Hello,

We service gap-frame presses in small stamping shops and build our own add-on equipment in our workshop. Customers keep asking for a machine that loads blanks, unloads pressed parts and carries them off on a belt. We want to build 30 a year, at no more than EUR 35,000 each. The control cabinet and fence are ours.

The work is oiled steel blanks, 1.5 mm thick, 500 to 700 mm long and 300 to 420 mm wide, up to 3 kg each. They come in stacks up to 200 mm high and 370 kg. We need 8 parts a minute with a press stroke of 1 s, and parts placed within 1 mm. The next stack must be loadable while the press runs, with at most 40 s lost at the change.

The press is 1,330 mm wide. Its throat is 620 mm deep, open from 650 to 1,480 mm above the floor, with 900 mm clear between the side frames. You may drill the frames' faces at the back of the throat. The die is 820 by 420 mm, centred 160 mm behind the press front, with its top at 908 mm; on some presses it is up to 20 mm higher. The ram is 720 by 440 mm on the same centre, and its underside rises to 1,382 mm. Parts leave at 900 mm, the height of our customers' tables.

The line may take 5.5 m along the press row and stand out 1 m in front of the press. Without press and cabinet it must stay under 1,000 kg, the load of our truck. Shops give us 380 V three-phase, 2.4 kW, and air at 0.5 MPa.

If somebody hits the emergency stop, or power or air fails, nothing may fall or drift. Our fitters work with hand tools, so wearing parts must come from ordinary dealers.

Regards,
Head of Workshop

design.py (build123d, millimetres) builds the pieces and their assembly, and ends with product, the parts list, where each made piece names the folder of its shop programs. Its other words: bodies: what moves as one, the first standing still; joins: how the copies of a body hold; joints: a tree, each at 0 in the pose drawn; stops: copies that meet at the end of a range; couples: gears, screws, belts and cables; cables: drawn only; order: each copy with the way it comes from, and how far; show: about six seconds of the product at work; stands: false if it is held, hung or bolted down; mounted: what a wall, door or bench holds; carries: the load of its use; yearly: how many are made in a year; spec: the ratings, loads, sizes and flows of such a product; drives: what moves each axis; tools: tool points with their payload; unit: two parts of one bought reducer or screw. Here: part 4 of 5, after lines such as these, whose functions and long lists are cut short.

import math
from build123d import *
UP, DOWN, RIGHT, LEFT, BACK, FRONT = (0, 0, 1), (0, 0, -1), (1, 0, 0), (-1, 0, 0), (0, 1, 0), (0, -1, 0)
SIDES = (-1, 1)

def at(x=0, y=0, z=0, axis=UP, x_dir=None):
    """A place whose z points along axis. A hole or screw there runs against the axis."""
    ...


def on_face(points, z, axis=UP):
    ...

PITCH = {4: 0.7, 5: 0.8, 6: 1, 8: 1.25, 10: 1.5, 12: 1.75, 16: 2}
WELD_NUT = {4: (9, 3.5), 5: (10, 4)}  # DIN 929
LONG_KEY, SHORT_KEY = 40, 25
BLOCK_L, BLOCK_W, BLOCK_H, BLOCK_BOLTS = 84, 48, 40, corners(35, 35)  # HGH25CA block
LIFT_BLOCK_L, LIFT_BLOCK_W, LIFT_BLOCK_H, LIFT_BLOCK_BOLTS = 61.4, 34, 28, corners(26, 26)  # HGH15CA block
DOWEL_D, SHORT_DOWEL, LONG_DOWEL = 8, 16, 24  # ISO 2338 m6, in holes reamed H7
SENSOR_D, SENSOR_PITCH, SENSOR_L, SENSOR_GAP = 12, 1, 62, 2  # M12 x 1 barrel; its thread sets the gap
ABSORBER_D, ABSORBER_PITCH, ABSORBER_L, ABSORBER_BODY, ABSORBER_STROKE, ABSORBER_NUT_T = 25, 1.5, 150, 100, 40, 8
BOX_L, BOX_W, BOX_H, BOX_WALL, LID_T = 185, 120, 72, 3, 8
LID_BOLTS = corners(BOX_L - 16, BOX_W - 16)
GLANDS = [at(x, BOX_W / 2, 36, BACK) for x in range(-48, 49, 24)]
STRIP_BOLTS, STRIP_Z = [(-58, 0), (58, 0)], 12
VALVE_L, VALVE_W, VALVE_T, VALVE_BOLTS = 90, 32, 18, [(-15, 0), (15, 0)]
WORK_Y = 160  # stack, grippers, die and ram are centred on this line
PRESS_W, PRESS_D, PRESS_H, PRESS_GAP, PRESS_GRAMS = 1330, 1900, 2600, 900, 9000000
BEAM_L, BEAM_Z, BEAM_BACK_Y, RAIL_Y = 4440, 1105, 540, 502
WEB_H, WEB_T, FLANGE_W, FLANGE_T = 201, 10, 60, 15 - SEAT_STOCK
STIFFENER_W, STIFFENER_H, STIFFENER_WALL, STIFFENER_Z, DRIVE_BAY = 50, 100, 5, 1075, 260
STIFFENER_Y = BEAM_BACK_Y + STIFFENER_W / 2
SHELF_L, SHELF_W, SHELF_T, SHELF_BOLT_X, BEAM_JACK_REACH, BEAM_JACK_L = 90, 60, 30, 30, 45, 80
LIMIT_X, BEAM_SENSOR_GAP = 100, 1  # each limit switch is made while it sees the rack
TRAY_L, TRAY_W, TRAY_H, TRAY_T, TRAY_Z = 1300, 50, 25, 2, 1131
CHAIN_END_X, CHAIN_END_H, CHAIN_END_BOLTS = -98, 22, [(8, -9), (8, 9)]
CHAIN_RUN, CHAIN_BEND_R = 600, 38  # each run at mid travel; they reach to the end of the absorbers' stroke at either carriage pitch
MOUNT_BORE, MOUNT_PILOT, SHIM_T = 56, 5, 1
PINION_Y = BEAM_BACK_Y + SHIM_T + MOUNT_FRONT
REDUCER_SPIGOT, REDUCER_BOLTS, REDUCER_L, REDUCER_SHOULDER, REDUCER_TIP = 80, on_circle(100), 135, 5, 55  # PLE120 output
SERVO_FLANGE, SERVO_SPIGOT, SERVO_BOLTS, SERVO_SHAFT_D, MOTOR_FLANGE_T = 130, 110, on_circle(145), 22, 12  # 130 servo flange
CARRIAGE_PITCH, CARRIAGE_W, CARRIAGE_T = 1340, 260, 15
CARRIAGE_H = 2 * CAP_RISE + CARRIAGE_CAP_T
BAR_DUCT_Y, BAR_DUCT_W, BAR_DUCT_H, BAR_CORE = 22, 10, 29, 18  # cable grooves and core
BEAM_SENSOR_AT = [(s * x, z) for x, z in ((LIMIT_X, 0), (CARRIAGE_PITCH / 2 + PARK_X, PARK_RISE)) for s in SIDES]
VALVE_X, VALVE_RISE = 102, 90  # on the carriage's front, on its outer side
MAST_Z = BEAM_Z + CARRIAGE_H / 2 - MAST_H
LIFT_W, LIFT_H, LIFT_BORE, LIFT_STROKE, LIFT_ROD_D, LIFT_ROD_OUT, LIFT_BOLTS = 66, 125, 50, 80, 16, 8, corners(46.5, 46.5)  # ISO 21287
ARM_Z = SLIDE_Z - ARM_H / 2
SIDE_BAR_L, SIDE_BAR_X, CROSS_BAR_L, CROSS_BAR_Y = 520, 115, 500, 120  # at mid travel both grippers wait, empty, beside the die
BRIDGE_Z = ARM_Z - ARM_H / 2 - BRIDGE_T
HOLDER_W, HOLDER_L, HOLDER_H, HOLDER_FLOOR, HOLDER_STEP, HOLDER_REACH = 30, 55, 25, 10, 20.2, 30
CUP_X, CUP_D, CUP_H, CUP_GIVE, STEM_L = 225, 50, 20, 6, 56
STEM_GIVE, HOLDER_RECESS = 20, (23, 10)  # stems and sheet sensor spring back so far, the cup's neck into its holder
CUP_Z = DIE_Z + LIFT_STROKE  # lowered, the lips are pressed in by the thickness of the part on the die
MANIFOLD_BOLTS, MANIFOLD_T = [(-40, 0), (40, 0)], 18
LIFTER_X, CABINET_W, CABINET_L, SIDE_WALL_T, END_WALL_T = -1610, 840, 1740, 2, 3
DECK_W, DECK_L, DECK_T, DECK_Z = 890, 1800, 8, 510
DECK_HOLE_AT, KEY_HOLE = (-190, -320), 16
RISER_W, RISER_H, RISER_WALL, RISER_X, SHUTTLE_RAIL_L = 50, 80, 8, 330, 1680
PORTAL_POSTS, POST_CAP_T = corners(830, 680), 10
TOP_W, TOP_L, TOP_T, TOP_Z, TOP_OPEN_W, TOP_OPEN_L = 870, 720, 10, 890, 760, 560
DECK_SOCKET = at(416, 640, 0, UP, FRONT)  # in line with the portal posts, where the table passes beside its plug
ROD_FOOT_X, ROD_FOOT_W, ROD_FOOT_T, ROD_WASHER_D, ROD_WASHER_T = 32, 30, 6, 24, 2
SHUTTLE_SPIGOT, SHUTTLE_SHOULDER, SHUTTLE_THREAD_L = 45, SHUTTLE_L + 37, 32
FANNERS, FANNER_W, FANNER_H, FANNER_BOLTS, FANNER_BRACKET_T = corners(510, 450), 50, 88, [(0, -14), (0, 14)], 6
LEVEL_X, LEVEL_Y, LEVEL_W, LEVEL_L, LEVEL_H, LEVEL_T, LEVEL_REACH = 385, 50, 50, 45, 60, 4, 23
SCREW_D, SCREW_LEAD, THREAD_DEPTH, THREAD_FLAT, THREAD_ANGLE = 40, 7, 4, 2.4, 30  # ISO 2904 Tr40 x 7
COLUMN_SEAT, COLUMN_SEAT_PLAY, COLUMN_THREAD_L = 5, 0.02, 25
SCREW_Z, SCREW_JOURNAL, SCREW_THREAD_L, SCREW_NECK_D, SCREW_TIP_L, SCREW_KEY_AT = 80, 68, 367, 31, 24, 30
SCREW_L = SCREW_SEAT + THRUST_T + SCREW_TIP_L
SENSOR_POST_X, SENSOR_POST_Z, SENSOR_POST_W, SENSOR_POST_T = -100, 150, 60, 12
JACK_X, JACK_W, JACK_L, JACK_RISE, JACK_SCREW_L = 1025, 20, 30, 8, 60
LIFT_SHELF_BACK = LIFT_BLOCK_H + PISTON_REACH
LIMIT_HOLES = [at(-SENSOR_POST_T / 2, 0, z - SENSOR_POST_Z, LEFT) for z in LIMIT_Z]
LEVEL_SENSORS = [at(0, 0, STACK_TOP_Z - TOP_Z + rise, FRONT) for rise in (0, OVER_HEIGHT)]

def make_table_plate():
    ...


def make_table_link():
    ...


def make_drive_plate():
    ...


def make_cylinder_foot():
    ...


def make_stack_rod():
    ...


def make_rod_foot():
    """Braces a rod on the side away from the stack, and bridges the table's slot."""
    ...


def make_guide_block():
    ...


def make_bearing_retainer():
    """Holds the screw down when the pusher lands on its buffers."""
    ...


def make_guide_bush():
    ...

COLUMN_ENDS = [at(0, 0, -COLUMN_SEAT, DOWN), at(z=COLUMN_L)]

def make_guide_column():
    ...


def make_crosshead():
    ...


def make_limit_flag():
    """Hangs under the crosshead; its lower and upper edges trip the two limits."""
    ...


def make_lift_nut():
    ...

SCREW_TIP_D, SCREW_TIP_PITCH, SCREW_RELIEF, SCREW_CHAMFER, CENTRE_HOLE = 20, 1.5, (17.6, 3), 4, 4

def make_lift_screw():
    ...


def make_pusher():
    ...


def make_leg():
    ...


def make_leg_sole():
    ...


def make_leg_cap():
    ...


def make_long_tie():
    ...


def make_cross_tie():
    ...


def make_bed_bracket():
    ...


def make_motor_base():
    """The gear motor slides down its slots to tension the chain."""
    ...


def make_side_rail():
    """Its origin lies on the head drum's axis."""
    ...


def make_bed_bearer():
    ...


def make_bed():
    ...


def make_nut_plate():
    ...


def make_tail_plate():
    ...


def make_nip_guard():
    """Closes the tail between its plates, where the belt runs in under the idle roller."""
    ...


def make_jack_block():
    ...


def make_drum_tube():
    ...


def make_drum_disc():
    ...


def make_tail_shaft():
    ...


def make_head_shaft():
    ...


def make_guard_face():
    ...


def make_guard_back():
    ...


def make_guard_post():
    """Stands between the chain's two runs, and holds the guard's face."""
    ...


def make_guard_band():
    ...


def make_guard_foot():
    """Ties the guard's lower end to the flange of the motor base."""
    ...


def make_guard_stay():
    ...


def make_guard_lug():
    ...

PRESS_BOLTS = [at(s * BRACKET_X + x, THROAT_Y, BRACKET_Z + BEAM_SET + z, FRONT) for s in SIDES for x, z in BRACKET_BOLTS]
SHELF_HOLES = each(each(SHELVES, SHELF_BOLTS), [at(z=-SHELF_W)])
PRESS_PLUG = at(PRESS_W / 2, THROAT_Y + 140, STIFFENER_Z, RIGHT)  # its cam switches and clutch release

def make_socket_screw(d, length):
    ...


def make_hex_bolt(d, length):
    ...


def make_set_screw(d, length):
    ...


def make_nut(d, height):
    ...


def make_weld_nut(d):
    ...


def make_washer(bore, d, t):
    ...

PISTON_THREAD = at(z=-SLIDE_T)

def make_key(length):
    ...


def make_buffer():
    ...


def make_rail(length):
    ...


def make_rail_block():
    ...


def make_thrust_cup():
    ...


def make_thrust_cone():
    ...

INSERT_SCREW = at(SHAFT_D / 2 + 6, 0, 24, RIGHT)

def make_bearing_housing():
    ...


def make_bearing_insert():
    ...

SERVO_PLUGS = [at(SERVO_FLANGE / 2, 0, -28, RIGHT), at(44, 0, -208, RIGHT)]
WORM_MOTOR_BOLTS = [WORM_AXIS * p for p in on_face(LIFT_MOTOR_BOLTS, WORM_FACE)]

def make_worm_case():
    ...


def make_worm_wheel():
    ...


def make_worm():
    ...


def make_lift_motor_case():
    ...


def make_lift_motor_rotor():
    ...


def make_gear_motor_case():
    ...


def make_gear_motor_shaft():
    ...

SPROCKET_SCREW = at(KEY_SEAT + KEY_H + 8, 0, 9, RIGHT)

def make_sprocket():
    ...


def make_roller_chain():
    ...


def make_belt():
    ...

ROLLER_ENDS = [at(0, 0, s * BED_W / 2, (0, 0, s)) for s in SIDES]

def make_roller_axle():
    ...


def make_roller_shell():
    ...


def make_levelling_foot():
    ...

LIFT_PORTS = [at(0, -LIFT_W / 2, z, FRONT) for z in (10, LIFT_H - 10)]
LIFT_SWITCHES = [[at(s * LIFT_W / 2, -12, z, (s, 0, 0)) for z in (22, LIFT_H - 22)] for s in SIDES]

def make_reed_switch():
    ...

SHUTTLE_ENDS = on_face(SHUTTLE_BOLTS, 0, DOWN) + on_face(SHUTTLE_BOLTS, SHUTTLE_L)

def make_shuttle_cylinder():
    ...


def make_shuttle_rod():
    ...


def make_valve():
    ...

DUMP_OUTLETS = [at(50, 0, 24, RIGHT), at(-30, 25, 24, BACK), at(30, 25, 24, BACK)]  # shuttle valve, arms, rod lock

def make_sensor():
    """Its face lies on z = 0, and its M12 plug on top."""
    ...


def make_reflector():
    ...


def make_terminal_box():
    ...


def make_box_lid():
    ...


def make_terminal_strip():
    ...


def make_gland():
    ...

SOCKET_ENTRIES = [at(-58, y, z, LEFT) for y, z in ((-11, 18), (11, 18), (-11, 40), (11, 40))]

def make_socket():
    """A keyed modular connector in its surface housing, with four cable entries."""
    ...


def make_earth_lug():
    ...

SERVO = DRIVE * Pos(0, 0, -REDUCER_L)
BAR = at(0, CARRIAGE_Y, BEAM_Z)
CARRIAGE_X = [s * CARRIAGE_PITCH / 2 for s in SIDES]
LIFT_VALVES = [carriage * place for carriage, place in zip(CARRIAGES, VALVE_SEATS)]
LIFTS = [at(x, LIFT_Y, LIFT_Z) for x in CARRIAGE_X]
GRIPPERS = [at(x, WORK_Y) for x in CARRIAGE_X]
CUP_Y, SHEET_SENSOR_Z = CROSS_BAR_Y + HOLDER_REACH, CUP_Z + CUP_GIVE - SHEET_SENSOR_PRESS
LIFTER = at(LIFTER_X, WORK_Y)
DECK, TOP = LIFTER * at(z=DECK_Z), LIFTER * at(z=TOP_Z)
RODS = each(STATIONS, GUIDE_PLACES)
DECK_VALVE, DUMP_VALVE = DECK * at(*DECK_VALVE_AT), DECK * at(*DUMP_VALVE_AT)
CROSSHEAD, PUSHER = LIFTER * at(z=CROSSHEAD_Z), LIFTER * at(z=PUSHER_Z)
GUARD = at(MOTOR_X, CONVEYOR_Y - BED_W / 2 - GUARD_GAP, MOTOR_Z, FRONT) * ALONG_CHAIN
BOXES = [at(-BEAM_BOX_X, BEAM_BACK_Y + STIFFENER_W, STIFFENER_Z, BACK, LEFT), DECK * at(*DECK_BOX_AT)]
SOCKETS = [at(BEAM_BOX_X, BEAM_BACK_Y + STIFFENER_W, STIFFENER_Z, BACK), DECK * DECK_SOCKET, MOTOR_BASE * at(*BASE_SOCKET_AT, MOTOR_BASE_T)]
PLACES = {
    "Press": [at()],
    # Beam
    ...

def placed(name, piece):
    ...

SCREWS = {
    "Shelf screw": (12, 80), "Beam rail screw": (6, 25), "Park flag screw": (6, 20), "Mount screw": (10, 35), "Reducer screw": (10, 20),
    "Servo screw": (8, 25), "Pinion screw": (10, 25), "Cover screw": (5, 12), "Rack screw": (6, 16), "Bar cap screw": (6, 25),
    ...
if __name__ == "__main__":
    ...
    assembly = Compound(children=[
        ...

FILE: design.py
        *placed("Level sensor nut", make_nut(12, 6)),  # Level sensor nut
        *placed("Reflector", make_reflector()),  # Reflector
        *placed("Shuttle rail", make_rail(SHUTTLE_RAIL_L)),  # Shuttle rail
        *placed("Shuttle rail screw", make_socket_screw(*SCREWS["Shuttle rail screw"])),  # Shuttle rail screw
        *placed("Table block", make_rail_block()),  # Table block
        *placed("Table plate", make_table_plate()),  # Table plate
        *placed("Table screw", make_socket_screw(*SCREWS["Table screw"])),  # Table screw
        *placed("Table link", make_table_link()),  # Table link
        *placed("Table link screw", make_socket_screw(*SCREWS["Table link screw"])),  # Table link screw
        *placed("Stack rod", make_stack_rod()),  # Stack rod
        *placed("Rod foot", make_rod_foot()),  # Rod foot
        *placed("Stack rod washer", make_washer(8.4, ROD_WASHER_D, ROD_WASHER_T)),  # Stack rod washer
        *placed("Stack rod screw", make_hex_bolt(8, 35)),  # Stack rod screw
        *placed("Drive plate", make_drive_plate()),  # Drive plate
        *placed("Drive plate screw", make_socket_screw(*SCREWS["Drive plate screw"])),  # Drive plate screw
        *placed("Shuttle cylinder", make_shuttle_cylinder()),  # Shuttle cylinder
        *placed("Shuttle rod", make_shuttle_rod()),  # Shuttle rod
        *placed("Shuttle reed switch", make_reed_switch()),  # Shuttle reed switch
        *placed("Shuttle rod nut", make_nut(16, 8)),  # Shuttle rod nut
        *placed("Cylinder foot", make_cylinder_foot()),  # Cylinder foot
        *placed("Cylinder cap screw", make_socket_screw(*SCREWS["Cylinder cap screw"])),  # Cylinder cap screw
        *placed("Cylinder foot screw", make_socket_screw(*SCREWS["Cylinder foot screw"])),  # Cylinder foot screw
        *placed("Shuttle valve", make_valve()),  # Shuttle valve
        *placed("Shuttle valve screw", make_socket_screw(*SCREWS["Shuttle valve screw"])),  # Shuttle valve screw
        *placed("Worm case", make_worm_case()),  # Worm case
        *placed("Worm wheel", make_worm_wheel()),  # Worm wheel
        *placed("Worm", make_worm()),  # Worm
        *placed("Worm shim", make_washer(8.4, 20, SHIM_T)),  # Worm shim
        *placed("Worm case screw", make_socket_screw(*SCREWS["Worm case screw"])),  # Worm case screw
        *placed("Lift motor case", make_lift_motor_case()),  # Lift motor case
        *placed("Lift motor rotor", make_lift_motor_rotor()),  # Lift motor rotor
        *placed("Lift motor screw", make_socket_screw(*SCREWS["Lift motor screw"])),  # Lift motor screw
        *placed("Guide block", make_guide_block()),  # Guide block
        *placed("Guide block screw", make_socket_screw(*SCREWS["Guide block screw"])),  # Guide block screw
        *placed("Guide bush", make_guide_bush()),  # Guide bush
        *placed("Pusher buffer", make_buffer()),  # Pusher buffer
        *placed("Thrust cup", make_thrust_cup()),  # Thrust cup
        *placed("Thrust cone", make_thrust_cone()),  # Thrust cone
        *placed("Bearing retainer", make_bearing_retainer()),  # Bearing retainer
        *placed("Retainer screw", make_socket_screw(*SCREWS["Retainer screw"])),  # Retainer screw
        *placed("Lift screw", make_lift_screw()),  # Lift screw
        *placed("Lift screw key", make_key(LONG_KEY)),  # Lift screw key
        *placed("Bearing lock nut", make_nut(20, 10)),  # Bearing lock nut
        *placed("Crosshead", make_crosshead()),  # Crosshead
        *placed("Lift nut", make_lift_nut()),  # Lift nut
        *placed("Lift nut screw", make_socket_screw(*SCREWS["Lift nut screw"])),  # Lift nut screw
        *placed("Guide column", make_guide_column()),  # Guide column
        *placed("Crosshead screw", make_socket_screw(*SCREWS["Crosshead screw"])),  # Crosshead screw
        *placed("Pusher", make_pusher()),  # Pusher
        *placed("Pusher screw", make_socket_screw(*SCREWS["Pusher screw"])),  # Pusher screw
        *placed("Limit flag", make_limit_flag()),  # Limit flag
        *placed("Flag screw", make_socket_screw(*SCREWS["Flag screw"])),  # Flag screw
        *placed("Stack limit switch", make_sensor()),  # Stack limit switch
        *placed("Stack limit nut", make_nut(12, 6)),  # Stack limit nut
        *placed("Leg", make_leg()),  # Leg
        *placed("Leg sole", make_leg_sole()),  # Leg sole
        *placed("Leg cap", make_leg_cap()),  # Leg cap
        *placed("Levelling foot", make_levelling_foot()),  # Levelling foot
        *placed("Foot nut", make_nut(16, 8)),  # Foot nut
        *placed("Long tie", make_long_tie()),  # Long tie
        *placed("Cross tie", make_cross_tie()),  # Cross tie
        *placed("Bed bracket", make_bed_bracket()),  # Bed bracket
        *placed("Bed bracket screw", make_socket_screw(*SCREWS["Bed bracket screw"])),  # Bed bracket screw
        *placed("Motor base", make_motor_base()),  # Motor base
        *placed("Side rail", make_side_rail()),  # Side rail
        *placed("Nut plate", make_nut_plate()),  # Nut plate
        *placed("Jack block", make_jack_block()),  # Jack block
        *placed("Jack screw", make_hex_bolt(8, JACK_SCREW_L)),  # Jack screw
        *placed("Jack nut", make_nut(8, 6.8)),  # Jack nut
        *placed("Bed", make_bed()),  # Bed
        *placed("Bed bearer", make_bed_bearer()),  # Bed bearer
        *placed("Bearer screw", make_socket_screw(*SCREWS["Bearer screw"])),  # Bearer screw
        *placed("Tail plate", make_tail_plate()),  # Tail plate
        *placed("Tail plate screw", make_socket_screw(*SCREWS["Tail plate screw"])),  # Tail plate screw
        *placed("Drum tube", make_drum_tube()),  # Drum tube
        *placed("Drum disc", make_drum_disc()),  # Drum disc
        *placed("Head shaft", make_head_shaft()),  # Head shaft
        *placed("Tail shaft", make_tail_shaft()),  # Tail shaft
        *placed("Belt", make_belt()),  # Belt
        *placed("Bearing housing", make_bearing_housing()),  # Bearing housing
        *placed("Bearing insert", make_bearing_insert()),  # Bearing insert
        *placed("Bearing set screw", make_set_screw(6, 6)),  # Bearing set screw
        *placed("Head bearing screw", make_socket_screw(*SCREWS["Head bearing screw"])),  # Head bearing screw
        *placed("Head bearing nut", make_nut(8, 6.8)),  # Head bearing nut
        *placed("Tail bearing screw", make_socket_screw(*SCREWS["Tail bearing screw"])),  # Tail bearing screw
        *placed("Roller axle", make_roller_axle()),  # Roller axle
        *placed("Roller shell", make_roller_shell()),  # Roller shell
        *placed("Roller screw", make_socket_screw(*SCREWS["Roller screw"])),  # Roller screw
        *placed("Nip guard", make_nip_guard()),  # Nip guard
        *placed("Nip guard screw", make_socket_screw(*SCREWS["Nip guard screw"])),  # Nip guard screw
        *placed("Gear motor case", make_gear_motor_case()),  # Gear motor case
        *placed("Gear motor shaft", make_gear_motor_shaft()),  # Gear motor shaft
        *placed("Gear motor screw", make_socket_screw(*SCREWS["Gear motor screw"])),  # Gear motor screw
        *placed("Gear motor nut", make_nut(8, 6.8)),  # Gear motor nut
        *placed("Sprocket", make_sprocket()),  # Sprocket
        *placed("Sprocket key", make_key(SHORT_KEY)),  # Sprocket key
        *placed("Sprocket set screw", make_set_screw(6, 8)),  # Sprocket set screw
        *placed("Roller chain", make_roller_chain()),  # Roller chain
        *placed("Guard band", make_guard_band()),  # Guard band
        *placed("Guard back", make_guard_back()),  # Guard back
        *placed("Guard face", make_guard_face()),  # Guard face
        *placed("Guard post", make_guard_post()),  # Guard post
        *placed("Guard post screw", make_socket_screw(*SCREWS["Guard post screw"])),  # Guard post screw
        *placed("Guard stay", make_guard_stay()),  # Guard stay
        *placed("Guard lug", make_guard_lug()),  # Guard lug
        *placed("Guard foot", make_guard_foot()),  # Guard foot
        *placed("Guard nut", make_weld_nut(5)),  # Guard nut
        *placed("Guard screw", make_socket_screw(*SCREWS["Guard screw"])),  # Guard screw
        *placed("Terminal box", make_terminal_box()),  # Terminal box
        *placed("Box screw", make_socket_screw(*SCREWS["Box screw"])),  # Box screw
        *placed("Box lid", make_box_lid()),  # Box lid
        *placed("Lid screw", make_socket_screw(*SCREWS["Lid screw"])),  # Lid screw
        *placed("Terminal strip", make_terminal_strip()),  # Terminal strip
        *placed("Terminal strip screw", make_socket_screw(*SCREWS["Terminal strip screw"])),  # Terminal strip screw
        *placed("Gland", make_gland()),  # Gland
        *placed("Socket", make_socket()),  # Socket
        *placed("Socket screw", make_socket_screw(*SCREWS["Socket screw"])),  # Socket screw
        *placed("Earth lug", make_earth_lug()),  # Earth lug
        *placed("Earth screw", make_socket_screw(*SCREWS["Earth screw"])),  # Earth screw
    ])


# ================================================================ Product
STEEL, SHAFT_STEEL, ALUMINIUM, EXTRUSION, BRONZE = "mild steel S235", "steel C45", "aluminium 6061-T6", "aluminium 6063-T6", "phosphor bronze"
NAVY, TEAL, BLUE, OLIVE, LEMON, GREEN, GREY = (f"{c} paint" for c in ("#0b3f63", "#12587f", "#3f7fae", "#9a9410", "#e6e63c", "#3c8a2e", "#a6a6ad"))


def made(material, finish, *names):
    return {name: {"folder": name.lower().replace(" ", "_"), "material": material, "finish": finish} for name in names}


def bought(title, finish, grams, threads=(), **more):
    return {"bought": title, "finish": finish, "grams": grams, "threads": list(threads), **more}


def threads(places, d, depth, pitch=None, male=False):
    return [{"male": male, "d": d, "pitch": pitch or PITCH[d], "from": point(p), "to": point(p, z=-depth)} for p in places]


def point(place, x=0, y=0, z=0):
    return [round(v, 3) for v in (place * Pos(x, y, z)).position]


def some(name, *numbers):
    return [f"{name}-{k}" for k in numbers or range(1, len(PLACES[name]) + 1)]


def every(*names):
    return [copy for name in names for copy in some(name)]


def share(name, k, of=2):
    """The numbers of the copies that belong to unit k of several like ones."""
    count = len(PLACES[name]) // of
    return range(k * count + 1, (k + 1) * count + 1)


def joined(first, second, *pairs, how="weld"):
    """Without pairs, the copies of the first are dealt out evenly to those of the second."""
    pairs = pairs or [(n, k + 1) for k in range(len(PLACES[second])) for n in share(first, k, len(PLACES[second]))]
    return [[f"{first}-{a}", f"{second}-{b}", how] for a, b in pairs]


def put(copies, way=None, travel=100):
    return {"put": copies, "from": way, "travel": travel} if way else {"put": copies}


def fit(name, *numbers, travel=80):
    """Each copy comes in along its own axis."""
    ways = {}
    for copy in some(name, *numbers):
        place = PLACES[name][int(copy.rpartition("-")[2]) - 1]
        ways.setdefault(tuple(round(v, 4) for v in place.z_axis.direction), []).append(copy)
    return [put(copies, way, travel) for way, copies in ways.items()]


def fit_inside(name, travel, *way_out):
    """The same in a closed room, with the moves that lead out of it."""
    return [{"put": step["put"], "path": [[travel * v for v in step["from"]], *way_out]} for step in fit(name)]


def unit(name, way, travel, *steps):
    return [{"group": name, "steps": list(steps)}, put([f"@{name}"], way, travel)]


def via(body, place, *points):
    return [(body, Vector(point(place, *p))) for p in points]


def cable(d, finish, *legs):
    """Runs straight between its corners, and rounds each on a little over three diameters."""
    stops = [stop for leg in legs for stop in leg]
    through = [(*stops[0], stops[1][1] - stops[0][1])]
    for (_, a), (body, b), (_, c) in zip(stops, stops[1:], stops[2:]):
        back = 3.2 * d * math.tan(math.radians((b - a).get_angle(c - b)) / 2)
        back = min(max(back, d), (b - through[-1][1]).length - 1, (c - b).length - 1)
        through += [(body, b - (b - a).normalized() * back, b - a), (body, b + (c - b).normalized() * back, c - b)]
    through.append((*stops[-1], stops[-1][1] - stops[-2][1]))
    return {"d": d, "finish": finish, "through": [[body, [round(v, 2) for v in p], [round(v, 3) for v in way.normalized()]] for body, p, way in through]}


SERVO_NAME = "AC servo motor 130 flange, 380 V 1.5 kW 3000 rpm 4.8 N m, with 24 V brake and absolute encoder"
REDUCER_NAME = "planetary reducer PLE120, 10:1, sealed"
WORM_NAME = "worm reducer size 063, 10:1, hollow shaft 25, with base flange"
LIFT_MOTOR_NAME = "three-phase brake motor 380 V 0.55 kW 1400 rpm, with square gear-unit flange 150"
GEAR_MOTOR_NAME = "foot-mounted gear motor 380 V 0.2 kW, 25:1, 56 rpm, with 24 V spring-applied brake"
LIFT_NAME = "compact air cylinder ISO 21287 bore 50 x 80, with cushions, piloted check valve and two 24 V reed switches"
SHUTTLE_NAME = "air cylinder ISO 15552 bore 63 x 660, with cushions, spring-applied rod brake 2200 N with hand release, and two 24 V reed switches"
THRUST_NAME, FLANGE_UNIT_NAME, ROLLER_NAME = "double-row angular contact ball bearing 3205-2RS", "sealed flange bearing unit UFL005", "conveyor roller 38 x 620 with ball bearings"
BOX_NAME = "die-cast terminal box 185 x 120 x 80, IP65"
BLOCK = bought("linear guide block HGH25CA", "steel", 510, threads(on_face(BLOCK_BOLTS, BLOCK_H), 6, 8))
BARREL = threads([at(z=SENSOR_L)], SENSOR_D, SENSOR_L, SENSOR_PITCH, True)
PROXIMITY = bought("inductive proximity sensor M12 x 1, range 4, 24 V PNP, with plug", "stainless steel", 30, BARREL)
TERMINAL_NAME = "valve terminal 24 V 5 W: 5/2 valve, and latching vacuum ejector with filter, non-return valve, blow-off valve and vacuum switch, on one air gallery and plug"
SLOT_NUT = bought("T-slot nut M5, 20 series", "zinc steel", 2.5, threads([at(z=1.5)], 5, 5.5))

PIECES = {
    "Press": bought("gap-frame press with bolster and die, the customer's machine", "#8f9096 paint", PRESS_GRAMS,
                    threads(PRESS_BOLTS, 16, 32) + threads(SHELF_HOLES, 12, 24)),
    **made(STEEL, NAVY, "Beam web", "Beam flange", "Beam stiffener", "Stiffener cap", "Beam pad", "Chain tray", "Bracket plate", "Bracket shelf",
           "Stop block", "Pinion cover", "Chain mast"),
    **made(SHAFT_STEEL, "blackened steel", "Pinion", "Pinion washer"),
    **made(SHAFT_STEEL, "steel", "Rack", "Lift screw"),
    **made(ALUMINIUM, "aluminium", "Drive mount", "Guide block", "Table plate"),
    **made(ALUMINIUM, TEAL, "Carriage plate", "Carriage cap", "Lift slide", "Lift shelf", "Arm", "Bridge"),
    **made(ALUMINIUM, GREEN, "Cup holder"),
    **made(EXTRUSION, OLIVE, "Link bar"),
    **made(EXTRUSION, "aluminium", "Side bar", "Cross bar"),
    **made(BRONZE, "bronze", "Lift nut"),
    **made(SHAFT_STEEL, OLIVE, "Stack rod"),
    **made(STEEL, OLIVE, "Bar cap", "Rod foot", "Guide pin", "Pin finger"),
    **made(STEEL, GREEN, "Fanner bracket"),
    **made(STEEL, LEMON, "Door"),
    **made(STEEL, "zinc steel", "Nut strip", "Table link", "Cylinder foot", "Crosshead", "Level bracket", "Limit flag", "Mesh shim", "Park flag", "Bearing retainer"),
    **made(STEEL, "blackened steel", "Drive plate"),
    **made(ALUMINIUM, "black paint", "Pusher"),
    **made(STEEL, BLUE, "Foot plate", "Cabinet post", "Door post", "Long rail", "Cross rail", "Base plate", "Sensor post", "Side wall", "Front wall",
           "Rear wall", "Deck", "Riser", "Riser cap", "Portal post", "Post cap", "Top frame", "Leg", "Leg sole", "Leg cap", "Long tie", "Cross tie",
           "Bed bracket", "Motor base", "Side rail", "Nut plate", "Jack block", "Bed", "Bed bearer", "Tail plate", "Drum tube", "Drum disc",
           "Head shaft", "Tail shaft", "Guard band", "Guard back", "Guard face", "Guard post", "Guard stay", "Guard lug", "Guard foot", "Nip guard"),
    **{name: {"bought": f"ISO4762 M{d}x{length}"} for name, (d, length) in SCREWS.items()},
    **dict.fromkeys(("Transfer switch nut", "Holder lock nut", "Level sensor nut", "Stack limit nut"), {"bought": "ISO4035 M12x1"}),
    **dict.fromkeys(("Jack nut", "Head bearing nut", "Gear motor nut"), {"bought": "ISO4032 M8"}),
    **dict.fromkeys(("Bridge slot nut", "Cross bar slot nut", "Holder slot nut"), SLOT_NUT),
    **dict.fromkeys(("Transfer switch", "Stack limit switch"), PROXIMITY),
    "Level sensor": bought("polarised retro-reflective light barrier M12 x 1, range 2 m, 24 V PNP, on when lit, with plug", "stainless steel", 30, BARREL),
    "Reflector": bought("self-adhesive reflector 40 x 46", "grey plastic", 8, material="acrylic"),
    **dict.fromkeys(("Pinion key", "Lift screw key"), bought("parallel key DIN 6885 A 8 x 7 x 40", "steel", 17)),
    "Sprocket key": bought("parallel key DIN 6885 A 8 x 7 x 25", "steel", 10),
    "Press bolt": {"bought": "ISO4017 M16x60"},
    "Press washer": bought("wedge-locking washer pair DIN 25201, M16, wide", "zinc steel", 13),
    "Beam jack": {"bought": f"ISO4026 M16x{BEAM_JACK_L}"},
    "Rail pin": {"bought": f"ISO2338 {DOWEL_D}x{SHORT_DOWEL}"},
    "Mount dowel": {"bought": f"ISO2338 {DOWEL_D}x{LONG_DOWEL}"},
    "Piston screw": bought("shoulder screw ISO 7379, 12 x 12, M10", "blackened steel", 34, threads([PISTON_THREAD], 10, 16, male=True)),
    "Worm shim": bought("laminated peel-off shim 8.4 x 20 x 1", "brass", 2),
    "Top frame shim": bought("laminated peel-off shim 8.4 x 40 x 2, peeled from 4", "stainless steel", 19),
    "Stack rod screw": {"bought": "ISO4017 M8x35"},  # an open spanner reaches it between table and rail
    "Jack screw": {"bought": f"ISO4017 M8x{JACK_SCREW_L}"},
    "Stack rod washer": bought("large washer ISO 7093, 8.4 x 24 x 2", "zinc steel", 6),
    "Shuttle rod nut": {"bought": "ISO4035 M16x1.5"},
    "Bearing lock nut": {"bought": "ISO4035 M20x1.5"},
    **dict.fromkeys(("Foot nut", "Beam jack nut"), {"bought": "ISO4035 M16"}),
    "Bearing set screw": {"bought": "ISO4026 M6x6"},
    "Sprocket set screw": {"bought": "ISO4026 M6x8"},
    "Gland": {"bought": "GLAND M16"},
    "Beam rail": bought("linear guide rail HGR25 x 4440, chromated", "#4c5426 paint", 14300),
    "Shuttle rail": bought("linear guide rail HGR25 x 1680", "steel", 5400),
    "Carriage block": BLOCK, "Table block": BLOCK,
    "Lift rail": bought("linear guide rail HGR15 x 240, black chromed", "blackened steel", 350),
    "Lift block": bought("linear guide block HGH15CA, black chromed", "blackened steel", 180, threads(on_face(LIFT_BLOCK_BOLTS, LIFT_BLOCK_H), 4, 5)),
    # 60 kg with two blanks, and 20 kg for the rotor, bring 160 J at full speed, and the peak thrust 64 J more
    "Transfer buffer": bought("hydraulic emergency shock absorber M25 x 1.5, stroke 40, 250 J", "blackened steel", 350,
                              threads([at(z=ABSORBER_BODY - ABSORBER_L)], ABSORBER_D, ABSORBER_BODY, ABSORBER_PITCH, True)),
    "Buffer nut": bought("lock nut M25 x 1.5", "blackened steel", 20, threads([at(z=ABSORBER_NUT_T)], ABSORBER_D, ABSORBER_NUT_T, ABSORBER_PITCH)),
    "Pusher buffer": bought("polyurethane buffer 20 x 25 with M6 stud", "black rubber", 14, threads([at()], 6, 12, male=True)),
    "Reducer case": bought(REDUCER_NAME, "#2b2a22 paint", 5200, threads(on_face(REDUCER_BOLTS, 0), 10, 16) + threads(on_face(SERVO_BOLTS, -REDUCER_L, DOWN), 8, 16)),
    "Reducer output": bought(REDUCER_NAME, "steel", 1800, threads([at(z=REDUCER_TIP)], 10, 22)),
    "Reducer input": bought(REDUCER_NAME, "steel", 600),
    "Servo case": bought(SERVO_NAME, "#2b2a22 paint", 7000),
    "Servo rotor": bought(SERVO_NAME, "steel", 2500),
    "Worm case": bought(WORM_NAME, GREY, 4200, threads(WORM_MOTOR_BOLTS, 8, 12)),
    "Worm wheel": bought(WORM_NAME, "bronze", 1900),
    "Worm": bought(WORM_NAME, "steel", 700),
    "Lift motor case": bought(LIFT_MOTOR_NAME, GREY, 9500),
    "Lift motor rotor": bought(LIFT_MOTOR_NAME, "steel", 3500),
    "Gear motor case": bought(GEAR_MOTOR_NAME, NAVY, 9000),
    "Gear motor shaft": bought(GEAR_MOTOR_NAME, "steel", 1500),
    "Lift cylinder": bought(LIFT_NAME, TEAL, 750, threads(on_face(LIFT_BOLTS, LIFT_H), 8, 16)),
    "Lift piston": bought(LIFT_NAME, "chrome", 260, threads([at(0, 0, -LIFT_ROD_OUT, DOWN)], 10, 20)),
    "Lift reed switch": bought(LIFT_NAME, "black plastic", 2),
    "Shuttle cylinder": bought(SHUTTLE_NAME, "aluminium", 5300, threads(SHUTTLE_ENDS, 8, 16)),
    "Shuttle rod": bought(SHUTTLE_NAME, "chrome", 2500, threads([at(z=SHUTTLE_SHOULDER + SHUTTLE_THREAD_L)], 16, SHUTTLE_THREAD_L, 1.5, True)),
    "Shuttle reed switch": bought(SHUTTLE_NAME, "black plastic", 2),
    "Thrust cup": bought(THRUST_NAME, "steel", 85),
    "Thrust cone": bought(THRUST_NAME, "steel", 95),
    "Guide column": bought("precision shaft 30 h6, hardened and chromed, cut to 400 within 0.05, with M12 x 25 in both ends", "chrome", 2170,
                           threads(COLUMN_ENDS, 12, COLUMN_THREAD_L)),
    "Guide bush": bought("plain polymer bush 30 x 34 x 30", "dark grey plastic", 9),
    "Bearing housing": bought(FLANGE_UNIT_NAME, BLUE, 110),
    "Bearing insert": bought(FLANGE_UNIT_NAME, "steel", 130, threads([INSERT_SCREW], 6, 6)),
    "Roller axle": bought(ROLLER_NAME, "zinc steel", 950, threads(ROLLER_ENDS, 8, 15)),
    "Roller shell": bought(ROLLER_NAME, BLUE, 1000),
    "Sprocket": bought("sprocket 08B-1, 18 teeth, bore 25 with keyway", "blackened steel", 370, threads([SPROCKET_SCREW], 6, 8)),
    "Roller chain": bought("roller chain 08B-1, 86 links", "blackened steel", 760),
    "Belt": bought("oil-resistant conveyor belt 610 x 3 x 3856, with hinged lacing", "#a5d8f8 plastic", 8500, material="rubber NBR"),
    "Levelling foot": bought("levelling foot M16 x 120, pad 60", BLUE, 480, threads([at(z=150)], 16, 120, male=True)),
    "Dump valve": bought("two-channel monitored soft-start and exhaust valve G1/4, 24 V 4 W, spring return, with pressure switch and silencer", "black plastic", 900),
    "Shuttle valve": bought("spring-centred 5/3 solenoid valve G1/8, exhaust centre, 24 V 2.5 W", "aluminium", 120),
    "Lift valve": bought(TERMINAL_NAME, NAVY, 120),
    "Ejector": bought(TERMINAL_NAME, NAVY, 110),
    "Manifold": bought("vacuum distributor, five push-in ports 6", "blue plastic", 90),
    "Suction cup": bought("flat suction cup 50 with tread for oily sheet, 75 N sideways when oiled, G1/8", "#2f7a2a plastic", 14, threads([at(z=CUP_H)], 9.7, 8, 0.907), material="rubber NBR"),
    "Cup stem": bought("sprung cup stem M12 x 1, stroke 20, G1/8", "brass", 45, threads([at()], 9.7, 6, 0.907, True)
                       + threads([at(z=STEM_L)], SENSOR_D, STEM_L - 3 - STEM_GIVE, SENSOR_PITCH, True) + threads([at(z=STEM_L)], 5, 6)),
    "Cup elbow": bought("push-in swivel elbow M5, tube 6", "#2f7a2a plastic", 5, threads([at()], 5, 4, male=True)),
    "Sheet sensor": bought("double-sheet sensor in sprung sleeve M12 x 1, stroke 20, 24 V, with plug", "stainless steel", 35,
                           threads([at(z=SENSOR_L)], SENSOR_D, SENSOR_L - STEM_GIVE, SENSOR_PITCH, True)),
    "Air set": bought("filter, regulator and lubricator G3/8 with lockable shut-off valve, gauge and bracket", GREEN, 900),
    "Fanner": bought("magnetic sheet fanner 50 x 50 x 88", GREEN, 1200, threads(on_face(FANNER_BOLTS, 0, DOWN), 6, 12)),
    "Stop button": bought("emergency stop button 22 mm with guard collar, two NC contacts 24 V", "chrome", 160, threads([at()], 22, 14, 1, True)),

    "Button nut": bought("panel nut M22 x 1", "zinc steel", 12, threads([at(z=6)], 22, 6, 1)),
    "Grommet": bought("open grommet 32 x 8", "black rubber", 4, material="rubber NBR"),
    "Chain end": bought("end bracket of cable chain 15 x 30 R38", "black plastic", 14),
    "Terminal box": bought(BOX_NAME, GREY, 560, threads(on_face(LID_BOLTS, BOX_H) + on_face(STRIP_BOLTS, STRIP_Z), 4, 10) + threads(GLANDS, 16, BOX_WALL, 1.5)),
    "Box lid": bought("lid of " + BOX_NAME, GREY, 240),
    "Terminal strip": bought("nineteen two-tier terminals 2.5 mm2, 500 V 20 A, on DIN rail", "grey plastic", 220),
    "Socket": bought("keyed modular industrial socket 500 V 16 A, with power, signal and earth contacts", "dark grey paint", 380),
    "Earth lug": bought("toothed ring terminal M5 for 2.5 mm2", "copper", 2),
    "Tray nut": bought("weld nut DIN 929 M4", NAVY, 1.2, threads([at(z=WELD_NUT[4][1])], 4, WELD_NUT[4][1]), material=STEEL),
    **dict.fromkeys(("Air set nut", "Guard nut"), bought("weld nut DIN 929 M5", BLUE, 1.8, threads([at(z=WELD_NUT[5][1])], 5, WELD_NUT[5][1]), material=STEEL)),
}
# Fine threads of made pieces
PIECES["Beam web"]["threads"] = threads(on_face(BEAM_SENSOR_AT, WEB_T), SENSOR_D, WEB_T, SENSOR_PITCH)
PIECES["Cup holder"]["threads"] = threads([at(0, HOLDER_REACH, HOLDER_H)], SENSOR_D, HOLDER_H, SENSOR_PITCH)
PIECES["Sensor post"]["threads"] = threads(LIMIT_HOLES, SENSOR_D, SENSOR_POST_T, SENSOR_PITCH)
PIECES["Level bracket"]["threads"] = threads(LEVEL_SENSORS, SENSOR_D, LEVEL_T, SENSOR_PITCH)
PIECES["Lift screw"]["threads"] = threads([at(z=SCREW_L)], SCREW_TIP_D, SCREW_TIP_L, SCREW_TIP_PITCH, True)

ARM_NAMES = ("load", "unload")
GRIPPER_PIECES = (
    "Lift slide", "Lift block", "Lift slide screw", "Lift piston", "Piston screw", "Arm", "Arm root screw", "Arm tip screw", "Bridge", "Bridge screw",
    "Bridge slot nut", "Side bar", "Cross bar", "Cross bar screw", "Cross bar slot nut", "Cup holder", "Holder screw", "Holder slot nut", "Holder lock nut",
    "Suction cup", "Cup stem", "Cup elbow", "Sheet sensor", "Manifold", "Manifold screw")

BODIES = {
    "frame": ["Press-1"],
    "carriages": every("Link bar", "Rack", "Rack screw", "Bar cap", "Bar cap screw", "Nut strip", "Carriage plate", "Carriage clamp screw", "Carriage cap",
                       "Carriage cap screw", "Carriage block", "Carriage block screw", "Chain mast", "Mast screw", "Lift valve", "Ejector", "Ejector screw",
                       "Park flag", "Park flag screw", "Lift rail", "Lift rail screw", "Lift shelf", "Lift shelf screw",
                       "Lift cylinder", "Lift reed switch", "Lift cylinder screw") + some("Chain end", 2) + some("Chain end screw", 3, 4),
    **{f"{arm} arm": [copy for name in GRIPPER_PIECES for copy in some(name, *share(name, k))] for k, arm in enumerate(ARM_NAMES)},
    "pinion": every("Pinion", "Reducer output", "Pinion key", "Pinion washer", "Pinion screw"),
    "servo rotor": every("Servo rotor", "Reducer input"),
    "table": every("Table plate", "Table block", "Table screw", "Table link", "Table link screw", "Stack rod", "Rod foot", "Stack rod washer", "Stack rod screw", "Drive plate",
                   "Drive plate screw", "Shuttle rod", "Shuttle rod nut"),
    "pusher": every("Pusher", "Pusher screw", "Guide column", "Crosshead", "Crosshead screw", "Lift nut", "Lift nut screw", "Limit flag", "Flag screw"),
    "lift screw": every("Lift screw", "Lift screw key", "Worm wheel", "Thrust cone", "Bearing lock nut"),
    "lift rotor": every("Lift motor rotor", "Worm"),
    "head drum": ["Head shaft-1", "Drum tube-1", "Sprocket-1", "Sprocket key-1", "Sprocket set screw-1",
                  *some("Drum disc", 1, 2), *some("Bearing insert", 1, 2), *some("Bearing set screw", 1, 2)],
    "tail drum": ["Tail shaft-1", "Drum tube-2", *some("Drum disc", 3, 4), *some("Bearing insert", 3, 4), *some("Bearing set screw", 3, 4)],
    "motor sprocket": ["Gear motor shaft-1", "Sprocket-2", "Sprocket key-2", "Sprocket set screw-2"],
    "idle roller": ["Roller shell-1"],
}

# Welds are MIG fillets; sheet is stitched, and weld nuts are projection-welded.
JOINS = [
    *joined("Beam flange", "Beam web"), *joined("Beam stiffener", "Beam web"), *joined("Chain tray", "Beam web"),
    *joined("Stiffener cap", "Beam stiffener"), *joined("Beam pad", "Beam stiffener"), *joined("Bracket plate", "Beam stiffener"), *joined("Stop block", "Beam web"),
    *joined("Rail pin", "Beam flange", how="press"), *joined("Mount dowel", "Beam web", how="press"), *joined("Reflector", "Level bracket", (1, 1), how="glue"),
    *joined("Cabinet post", "Foot plate"), *joined("Door post", "Foot plate"), *joined("Cabinet post", "Long rail"), *joined("Door post", "Long rail"),
    *joined("Cross rail", "Long rail", *[(a, b) for a in range(1, 5) for b in (1, 2)]),
    *joined("Foot plate", "Base plate"), *joined("Sensor post", "Deck"),
    *joined("Cabinet post", "Side wall"), *joined("Door post", "Side wall"), *joined("Cabinet post", "Front wall"),
    *joined("Long rail", "Deck"), *joined("Cross rail", "Deck"), *joined("Riser", "Deck"), *joined("Riser cap", "Riser"), *joined("Portal post", "Deck"),
    *joined("Post cap", "Portal post", *[(k, k) for k in range(1, 5)]), *joined("Guide pin", "Pin finger"),
    *joined("Guide bush", "Guide block", how="press"), *joined("Thrust cup", "Guide block", how="press"),
    *joined("Leg sole", "Leg"), *joined("Leg cap", "Leg"),
    *joined("Long tie", "Leg", *[(a, b) for a in range(1, 5) for b in range(1, 5) if a % 2 == b % 2]),
    *joined("Cross tie", "Leg", (1, 1), (1, 2), (2, 3), (2, 4), (3, 3), (3, 4)),
    *joined("Bed bracket", "Cross tie", (1, 1), (2, 1), (3, 2), (4, 2)), *joined("Motor base", "Cross tie", (1, 2), (1, 3)),
    *joined("Nut plate", "Side rail"), *joined("Jack block", "Side rail"), *joined("Bed bearer", "Bed"),
    *joined("Post cap", "Bed bearer", *[(k + 5, k // 2 + 1) for k in range(8)]),
    *joined("Drum disc", "Drum tube"), *joined("Drum disc", "Head shaft", (1, 1), (2, 1)), *joined("Drum disc", "Tail shaft", (3, 1), (4, 1)),
    *joined("Guard post", "Guard face"), *joined("Guard back", "Guard band"), *joined("Guard stay", "Guard band"), *joined("Guard lug", "Guard band"),
    *joined("Guard foot", "Guard band"), *joined("Rod foot", "Stack rod"),
    *joined("Tray nut", "Chain tray"), *joined("Air set nut", "Front wall"), *joined("Guard nut", "Side rail", (1, 1), (2, 1)),
]


def gripper_steps(k):
    def own(name):
        return some(name, *share(name, k))

    def fit_own(*names):
        return [step for name in names for step in fit(name, *share(name, k))]

    return [
        *unit(f"{ARM_NAMES[k]} gripper", DOWN, 40,
              put(own("Cross bar")), put(own("Cross bar slot nut") + own("Holder slot nut"), RIGHT, CROSS_BAR_L), *fit_own("Side bar", "Cross bar screw"),
              put(own("Bridge slot nut"), FRONT, SIDE_BAR_L), *fit_own("Bridge", "Bridge screw", "Manifold", "Manifold screw", "Arm", "Arm tip screw"),
              put(own("Cup holder"), DOWN), *fit_own("Holder screw", "Cup stem", "Sheet sensor", "Holder lock nut", "Cup elbow"), put(own("Suction cup"), DOWN)),
        *fit_own("Arm root screw")]


def fit_all(*names):
    return [step for name in names for step in fit(name)]


def flange_units(*numbers):
    return [put([f"Bearing housing-{k}", f"Bearing insert-{k}"], way) for k, way in zip(numbers, (FRONT, BACK))]


def socket_steps(k):
    return [step for name in ("Socket", "Socket screw", "Earth lug", "Earth screw") for step in fit(name, *share(name, k, len(SOCKETS)))]


def box_steps(k):
    names = ("Terminal box", "Box screw", "Terminal strip", "Terminal strip screw", "Gland", "Box lid", "Lid screw")
    return [step for name in names for step in fit(name, *share(name, k))] + socket_steps(k)


def cylinder_steps(k):
    return unit(f"{ARM_NAMES[k]} cylinder", FRONT, 600,
                put([f"Lift cylinder-{k + 1}", f"Lift piston-{k + 1}", *some("Lift reed switch", *share("Lift reed switch", k))]),
                *fit("Lift shelf", k + 1), *fit("Lift cylinder screw", *share("Lift cylinder screw", k)))


TRANSFER_ORDER = [
    put(["Press-1"]), put(some("Bracket shelf"), FRONT, 800), *fit_all("Shelf screw", "Beam jack", "Beam jack nut"),
    {"group": "beam", "steps": [
        put(["Beam web-1"]), put(some("Beam stiffener"), BACK), put(some("Beam pad"), DOWN), put(some("Stop block"), FRONT), *fit_all("Stiffener cap", "Bracket plate"),
        *unit("tray", BACK, 100, put(["Chain tray-1"]), *fit("Tray nut")),
        *fit_all("Beam flange", "Rail pin", "Beam rail", "Beam rail screw"), *fit("Transfer buffer", travel=120), *fit_all("Buffer nut", "Mount dowel", "Mesh shim"),
        *unit("drive", BACK, 300,
              put(["Drive mount-1"]), put(every("Reducer case", "Reducer output", "Reducer input"), DOWN), *fit("Reducer screw"),
              put(every("Servo case", "Servo rotor"), DOWN), *fit("Servo screw"), {"put": ["Pinion key-1"], "path": [[10, 0, 0], [0, 0, 80]]},
              *fit_all("Pinion", "Pinion washer", "Pinion screw")),
        *fit("Mount screw"), put(["Pinion cover-1"], BACK, 200), *fit_all("Cover screw", "Transfer switch", "Transfer switch nut"),
        *fit("Chain end", 1), *fit("Chain end screw", 1, 2), *box_steps(0)]},
    # With its drive on, the beam is passed through the throat from the side, over the bolster, and set down on its jacks
    {"put": ["@beam"], "path": [[0, -2, 0], [0, 0, 110], [0, -130, 0], [-3000, 0, 0]]},
    *fit("Press washer", travel=200), *fit("Press bolt", travel=200),
    put(some("Carriage block", 1, 2, 3, 4), LEFT, 1800), put(some("Carriage block", 5, 6, 7, 8), RIGHT, 1800),
    *fit_all("Carriage cap", "Carriage block screw"),
    *unit("mast", BACK, 100, put(["Chain mast-1"]), *fit("Chain end", 2), *fit("Chain end screw", 3, 4)), *fit("Mast screw"),
    *unit("link", FRONT, 800,
          put(["Link bar-1"]), put(["Rack-1"], BACK), *fit("Rack screw"), put(some("Nut strip", 1, 2), LEFT, 600), put(some("Nut strip", 3, 4), RIGHT, 600),
          *fit_all("Bar cap", "Bar cap screw", "Carriage plate", "Carriage clamp screw", "Park flag", "Park flag screw", "Lift rail", "Lift rail screw"),
          put(some("Lift block"), UP, 200)),
    *fit("Carriage cap screw"), put(every("Lift valve", "Ejector"), FRONT), *fit("Ejector screw"),
    put(some("Lift slide"), FRONT, 600), *fit("Lift slide screw"), *cylinder_steps(0), *cylinder_steps(1), *fit("Lift shelf screw", travel=120), *fit("Piston screw"),
    *gripper_steps(0), *gripper_steps(1),
]

LIFTER_ORDER = unit(
    "lifter", FRONT, 1500,
    put(some("Foot plate")), *fit_all("Base plate", "Cabinet post", "Door post"), put(some("Long rail"), UP), put(some("Cross rail"), UP),
    *fit("Deck"), {"put": ["Sensor post-1"], "path": [[0, 0, -60], [-500, 0, 0]]},
    *fit_all("Riser", "Riser cap", "Portal post"), *fit("Post cap", 1, 2, 3, 4), *fit("Side wall"),
    *unit("front", FRONT, 100, put(["Front wall-1"]), *fit("Air set nut")), put(some("Worm shim"), BACK, 1000),
    {"group": "lift drive", "steps": [put(every("Worm case", "Worm wheel", "Worm")), put(every("Lift motor case", "Lift motor rotor"), BACK), *fit("Lift motor screw", travel=350)]},
    {"put": ["@lift drive"], "path": [[0, 0, 5], [0, 1100, 0]]},
    *[{"put": some(name, k), "path": [[-80, 0, 0], [0, 0, drop], [-500, 0, 0]]} for name in ("Stack limit switch", "Stack limit nut") for k, drop in ((1, -20), (2, -100))],
    *unit("stack lift", UP, 900,
          put(["Crosshead-1"]), put(["Lift nut-1"], DOWN), *fit("Lift nut screw"), put(["Lift screw-1"], UP, 200) | {"lead": SCREW_LEAD, "at": point(CROSSHEAD)}, put(["Lift screw key-1"], RIGHT),
          *fit_all("Guide column", "Limit flag", "Flag screw"),
          *unit("guide", UP, 200, put(["Guide block-1"]), *fit("Guide bush", 1, 2, 3, 4), *fit("Guide bush", 5, 6, 7, 8), *fit("Pusher buffer"), put(every("Thrust cup", "Thrust cone"), UP),
                *fit_all("Bearing retainer", "Retainer screw")),
          *fit("Crosshead screw"), *fit("Bearing lock nut", 1), *fit("Bearing lock nut", 2), *fit_all("Pusher", "Pusher screw")),
    # The reducer finds its place on the screw's journal, and is shimmed square to it before it is screwed down
    *fit("Guide block screw"), *fit("Worm case screw", travel=600),
    *fit_all("Grommet", "Stop button", "Button nut", "Air set", "Air set screw", "Door", "Rear wall", "Door screw",
             "Shuttle rail", "Shuttle rail screw", "Shuttle valve", "Shuttle valve screw", "Dump valve", "Dump valve screw"),
    *box_steps(1),
    *unit("shuttle drive", UP, 500,
          put(every("Shuttle cylinder", "Shuttle rod", "Shuttle reed switch")), put(["Cylinder foot-1"], FRONT), put(["Cylinder foot-2"], BACK, 200),
          *fit("Cylinder cap screw"), put(["Shuttle rod nut-1"], BACK)),
    *fit("Cylinder foot screw"),
    *unit("table", FRONT, 1400,
          put(some("Table plate")), put(some("Table block"), DOWN), *fit_all("Table screw", "Table link", "Table link screw"),
          *[step for k in range(1, len(RODS) + 1) for step in unit(f"rod {k}", UP, 100, put(some("Rod foot", k)), *fit("Stack rod", k))],
          *fit_all("Stack rod washer", "Stack rod screw")),
    put(["Drive plate-1"], BACK), *fit("Drive plate screw"), put(["Shuttle rod nut-2"], BACK), *fit_all("Top frame shim", "Top frame", "Top frame screw"),
    *[step for k in range(1, 7) for step in unit(f"stack guide {k}", UP, 100, put(some("Pin finger", k)), *fit("Guide pin", k))],
    *[step for k in range(1, 5) for step in unit(f"fanner {k}", UP, 100, put(some("Fanner bracket", k)), *fit("Fanner", k), *fit("Fanner screw", 2 * k - 1, 2 * k))],
    *fit_all("Finger screw", "Fanner bracket screw", "Level bracket", "Level bracket screw", "Level sensor", "Level sensor nut", "Reflector"))

CONVEYOR_ORDER = unit(
    "conveyor", FRONT, 1200,
    put(some("Leg")), put(some("Leg sole"), DOWN), *fit("Leg cap"), put(some("Long tie", 1, 3), FRONT), put(some("Long tie", 2, 4), BACK),
    put(["Cross tie-1"], LEFT), put(some("Cross tie", 2, 3), RIGHT), *fit("Bed bracket"), put(["Motor base-1"], RIGHT),
    put(some("Levelling foot"), DOWN), *fit("Foot nut"),
    *unit("belt bed", UP, 200,
          put(some("Bed bearer")), *fit("Post cap", *range(5, 13)), put(["Bed-1"], UP),
          *unit("rear rail", BACK, 100, put(["Side rail-2"]), *fit("Nut plate", 4, 5, 6), *fit("Jack block", 2)), *fit("Bearer screw", 2, 4, 6, 8),
          *[step for k, shaft in enumerate(("Head shaft", "Tail shaft")) for step in
            unit(f"drum {k + 1}", FRONT, 900, put(some("Drum tube", k + 1)), *fit("Drum disc", *share("Drum disc", k)), *fit(shaft, travel=800))],
          put(["Belt-1"], FRONT, 800),
          *unit("front rail", FRONT, 100, put(["Side rail-1"]), *fit("Nut plate", 1, 2, 3), *fit("Guard nut"), *fit("Jack block", 1)), *fit("Bearer screw", 1, 3, 5, 7),
          *flange_units(1, 2), *fit("Head bearing screw"),
          *[{"put": some("Head bearing nut", *share("Head bearing nut", k)), "path": [[0, -s * 11, 0], [0, 0, 25], [150, 0, 0]]} for k, s in enumerate(SIDES)],
          put(["Tail plate-1"], FRONT), put(["Tail plate-2"], BACK), *fit("Tail plate screw"), *flange_units(3, 4), *fit_all("Tail bearing screw", "Bearing set screw", "Jack nut", "Jack screw"),
          put(every("Roller axle", "Roller shell"), UP), *fit("Roller screw"), put(["Nip guard-1"], LEFT), *fit("Nip guard screw")),
    *fit("Bed bracket screw"), put(every("Gear motor case", "Gear motor shaft"), RIGHT, 500), *fit_all("Gear motor screw", "Gear motor nut"),
    *socket_steps(2),
    put(some("Sprocket key"), list(GUARD.x_axis.direction), 40),
    *unit("guard", FRONT, 150, put(["Guard band-1"]), *fit("Guard back"), put(every("Guard stay", "Guard lug", "Guard foot"), BACK)), *fit("Guard screw"),
    *fit("Sprocket"), *fit_inside("Sprocket set screw", 28, [0, -150, 0]),
    {"put": ["Roller chain-1"], "in_place": "wound"},  # laid round both sprockets and closed with its connecting link
    *unit("guard cover", FRONT, 150, put(["Guard face-1"]), put(some("Guard post"), BACK)), *fit("Guard post screw"))

LEAD, HOSE, POWER, EARTH = "black rubber", "#1c5f8c plastic", "dark grey plastic", "green plastic"
WORLD = at()
VALVE_END = VALVE_L / 2
LOWER_RUN, UPPER_RUN = TRAY_Z + TRAY_T + CHAIN_END_H / 2, MAST_Z - CHAIN_END_H / 2
CHAIN_X = CARRIAGE_X[0] + CHAIN_END_X
LOOP_X = CHAIN_X - 20 - CHAIN_RUN - CHAIN_BEND_R


def terminal(box, gland, reach, aside=0):
    """From a terminal out through its gland."""
    x, _, z = GLANDS[gland].position
    return via("frame", BOXES[box], (x + aside, 21, z), (x + aside, reach, z))


def socket(k, entry, reach):
    return via("frame", SOCKETS[k] * SOCKET_ENTRIES[entry], (0, 0, reach), (0, 0, 0))


def through_chain(aside, lead_in):
    """Along the tray, round the loop, and over the left carriage's cap to its valve."""
    y, x, over = STIFFENER_Y + aside, CHAIN_X + 58 + aside, BEAM_Z + CARRIAGE_H / 2 + 12
    return (via("frame", WORLD, (CHAIN_X + lead_in, y, LOWER_RUN), (LOOP_X, y, LOWER_RUN))
            + via("carriages", WORLD, (LOOP_X, y, UPPER_RUN), (x, y, UPPER_RUN), (x, y, over))
            + via("carriages", LIFT_VALVES[0], (over - BEAM_Z - VALVE_RISE, -aside, VALVE_T / 2), (VALVE_END, -aside, VALVE_T / 2)))


def along_bar(drop, layer, reach, lie):
    """From one valve round its carriage's outer edge, along the link bar's groove, and to the other."""
    front, rise, edge = -CARRIAGE_T - layer * VALVE_T, VALVE_RISE - drop, CARRIAGE_W / 2 + reach
    half = [(CARRIAGE_X[0] - x, y, z) for x, y, z in (
        (VALVE_X + VALVE_W / 2, front, rise), (edge, front, rise), (edge, BAR_DUCT_Y, rise), (edge - 110, BAR_DUCT_Y, lie))]
    return via("carriages", BAR, *half, *[(-x, y, z) for x, y, z in half[::-1]])


def carriage_lines(k):
    """Hoses to cylinder and cups, and the leads of reed switches and sheet sensor."""
    s, valve, lift, gripper, arm = SIDES[k], LIFT_VALVES[k], LIFTS[k], GRIPPERS[k], f"{ARM_NAMES[k]} arm"
    port_z, elbow_z, face = BRIDGE_Z - MANIFOLD_T / 2, CUP_Z + CUP_H + STEM_L + 10, 2 * VALVE_T

    def to_cylinder(up, inward, place, stand_off):
        x, y, z = place.position
        y -= stand_off
        return via("carriages", valve, (up, s * inward, face), (up, s * inward, LIFT_SHELF_BACK - y)) + via("carriages", lift, (x + s * stand_off, y, z))

    def downward(inward, drop, bight):
        return via("carriages", valve, (-VALVE_END, s * inward, 1.5 * VALVE_T), (-VALVE_END - drop, s * inward, 1.5 * VALVE_T), (-VALVE_END - drop, s * (inward - 30), bight))

    return [
        *[cable(6, HOSE, to_cylinder(0, inward, port, 6)) for inward, port in zip((-8, 8), LIFT_PORTS)],
        *[cable(2.5, LEAD, to_cylinder(up, 12, switch, 0)) for up, switch in zip((-15, 15), LIFT_SWITCHES[k])],
        cable(6, HOSE, downward(-6, 32, 140), via(arm, gripper, (s * 60, 165, port_z), (0, 140, port_z), (0, 22, port_z))),
        cable(4, LEAD, downward(6, 20, 160), via(arm, gripper, (s * 40, 140, ARM_Z), (s * 36, -90, ARM_Z), (0, -CUP_Y, ARM_Z), (0, -CUP_Y, SHEET_SENSOR_Z + SENSOR_L + 8))),
        *[cable(6, HOSE, via(arm, gripper, *[(sx * x, sy * y, z) for x, y, z in (
            (CUP_X - 14, CUP_Y, elbow_z), (85, CUP_Y, elbow_z), (22, CUP_Y, port_z), (22, 22, port_z))])) for sx in SIDES for sy in SIDES],
    ]


def along_beam(y, *places):
    """On top of the stiffeners, between the web and the press bolts."""
    return via("frame", WORLD, *[(x, y, STIFFENER_Z + STIFFENER_H / 2 + rise) for x, rise in places])


def from_beam_box(gland, y, aside=0):
    """Out of terminal box 1, over the chain's fixed end, and down onto the stiffener."""
    return (terminal(0, gland, 102 + 10 * gland, aside) + via("frame", WORLD, (CHAIN_X - 40, y + 52, STIFFENER_Z + 92))
            + along_beam(y, (CHAIN_X + 30, 40), (CHAIN_X + 85, 40), (CHAIN_X + 135, 5)))


def through_deck(dx, dy, above, below):
    return via("frame", LIFTER * at(*DECK_HOLE_AT), (dx, dy, above), (dx, dy, below))


def sensor_plug(name, k, reach):
    return via("frame", PLACES[name][k], (0, 0, SENSOR_L + 8 + reach), (0, 0, SENSOR_L + 8))


def round_riser(x, y, entry):
    """Flat on the deck under the drive plate's path, and round the riser's rear end to socket 2."""
    mouth = (DECK_SOCKET * SOCKET_ENTRIES[entry]).position
    return via("frame", DECK, (x, 200, mouth.Z), (x, 320, 6), (x, y, 6), (230, y, 6), (320, y, mouth.Z)) + socket(1, entry, y - mouth.Y)


def dump_port(port, reach):
    return via("frame", DUMP_VALVE * port, (0, 0, 10), (0, 0, reach))


GLAND_Y, GLAND_Z, RISE_Y = BEAM_BACK_Y + STIFFENER_W + 36, DECK_Z + 36, TOP_L / 2 + 5
HOSE_X, HOSE_Y = LIFTER_X + PORTAL_POSTS[-1][0], BEAM_BACK_Y + STIFFENER_W + 6
OVER_PINION = [(-190, 5), (-120, 33), (120, 33), (190, 5)]
# Control cabinet and interlocked fence stand apart, and are left out with their leads to the three sockets
#   380 V three-phase and earth, 4 kVA, through the cabinet's isolator and 16 A breaker; each socket earths its frame and its motor:
#     10 A breaker -> servo amplifier (5 A, 15 A peak) -> socket 1 -> 4 x 1.5 + 2 x 0.75 screened -> servo and its brake
#     1.6 A motor breaker -> reversing contactors (8 A starting) -> socket 2 -> 7 x 1.5 -> lift motor and its brake
#     4 A breaker -> inverter (0.7 A) -> socket 3 -> 7 x 1 -> gear motor and its brake
#   5 V, 0.3 A, from the servo amplifier -> socket 1 -> screened pairs -> absolute encoder
#   24 V, fused at 2 A for each socket, PLC inputs and outputs:
#     socket 1 -> terminal box 1 -> limit and park switches; cable chain -> valves, ejectors, vacuum, reed and sheet sensors
#     socket 2 -> light barriers; terminal box 2 -> stack limits, dump valve with its pressure switch, shuttle valve and reed switches
#     socket 3 -> gear motor's brake
#   Stop button, two channels -> terminal box 2 -> socket 2 -> safety relay, in one chain with the fence's gates and the press's own stop buttons:
#     servo and inverter torque off, contactors open, belt brake's coil off, press inhibited, both coils of the dump valve and those of the shuttle valve off.
#     All air is then vented: the shuttle's spring brake stops the table, the check valves hold the arms up, and the cups keep their vacuum.
#   The safety relay needs a reset after any stop or loss of supply, and the dump valve then fills the lines slowly.
#   Press -> 7 x 0.75 -> socket 1: two cam switches, ram at top, enable the transfer; the clutch release passes through both park switches' relays,
#     and is given only while the vacuum switches and the sheet sensors show both grippers empty.
#   The stack lift runs only while the transfer stands, so that their motors never load the supply together.
#   The stack rises only while the lower light barrier is lit; the upper one holds in the up contactor. A dark beam or a broken lead stops it.
#   The shuttle moves only while the gates are shut and the lower stack limit is made.
#   Air, 0.5 MPa: air set -> dump valve -> shuttle valve, shuttle brake, and cable chain -> left valve terminal -> link bar -> right one
#   Each ejector's blow-off valve, shut without power, vents the cups behind the non-return valve to let the part go.
# Ties and clips along the runs are left out
CABLES = [
    cable(10, POWER, via("frame", SERVO * SERVO_PLUGS[0], (0, 0, 0), (0, 0, 80)), along_beam(PINION_Y, (145, 6)), along_beam(568, (260, 6), (700, 6)),
          along_beam(608, (780, 6)), socket(0, 0, 50)),
    cable(7, LEAD, via("frame", SERVO * SERVO_PLUGS[1], (0, 0, 0), (0, 0, 115)), along_beam(PINION_Y, (159, 15)), along_beam(563, (270, 15), (705, 15)),
          along_beam(630, (780, 15)), socket(0, 2, 50)),
    cable(7, LEAD, via("frame", PRESS_PLUG, (0, 0, 0), (0, 0, 90)), socket(0, 3, 90)),
    cable(4, LEAD, from_beam_box(2, 545, -2.2), along_beam(545, (-230, 5)), along_beam(622, (-150, 5)), sensor_plug("Transfer switch", 0, 29)),
    cable(4, LEAD, from_beam_box(2, 565, 2.2), along_beam(565, *OVER_PINION[:2], (60, 33)), along_beam(622, (LIMIT_X, 33)), sensor_plug("Transfer switch", 1, 29)),
    cable(4, LEAD, terminal(0, 1, 126), via("frame", WORLD, (CHAIN_X - 40, GLAND_Y, STIFFENER_Z + 126)), sensor_plug("Transfer switch", 2, 33)),
    cable(4, LEAD, from_beam_box(3, 550), along_beam(550, *OVER_PINION, (690, 5), (790, 30)), along_beam(622, (790, 62)), sensor_plug("Transfer switch", 3, 29)),
    cable(8, LEAD, from_beam_box(4, 557), along_beam(557, *OVER_PINION, (720, 5)), along_beam(600, (810, 5)), socket(0, 1, 50)),
    cable(7, LEAD, terminal(0, 0, 118), via("frame", WORLD, (CHAIN_X - 20, GLAND_Y + 14, LOWER_RUN), (CHAIN_X + 88, GLAND_Y + 14, LOWER_RUN)), through_chain(-5, 88)),
    # Air for the arms: over the deck, up behind a portal post and beside the rear station, and along the back of the beam
    cable(8, HOSE, dump_port(DUMP_OUTLETS[1], 55), via("frame", DECK, (-145, -130, 5), (-145, 858, 5), (363, 858, 5), (363, 480, 5), (415, RISE_Y, 70)),
          via("frame", WORLD, (HOSE_X, WORK_Y + RISE_Y, TOP_Z - 30), (HOSE_X, HOSE_Y, TOP_Z - 30), (HOSE_X, HOSE_Y, LOWER_RUN), (CHAIN_X - 90, HOSE_Y, LOWER_RUN),
              (CHAIN_X, GLAND_Y, LOWER_RUN), (CHAIN_X + 76, GLAND_Y, LOWER_RUN)), through_chain(5, 76)),
    {"d": CHAIN_END_H, "finish": "black plastic", "through": [
        ["frame", [CHAIN_X - 20, STIFFENER_Y, LOWER_RUN], LEFT], ["frame", [LOOP_X + CHAIN_BEND_R, STIFFENER_Y, LOWER_RUN], LEFT],
        ["carriages", [LOOP_X + CHAIN_BEND_R, STIFFENER_Y, UPPER_RUN], RIGHT], ["carriages", [CHAIN_X - 20, STIFFENER_Y, UPPER_RUN], RIGHT]]},
    cable(8, HOSE, along_bar(28, 1.5, 28, 25)),
    cable(7, LEAD, along_bar(14, 0.5, 20, 33)),
    *carriage_lines(0), *carriage_lines(1),
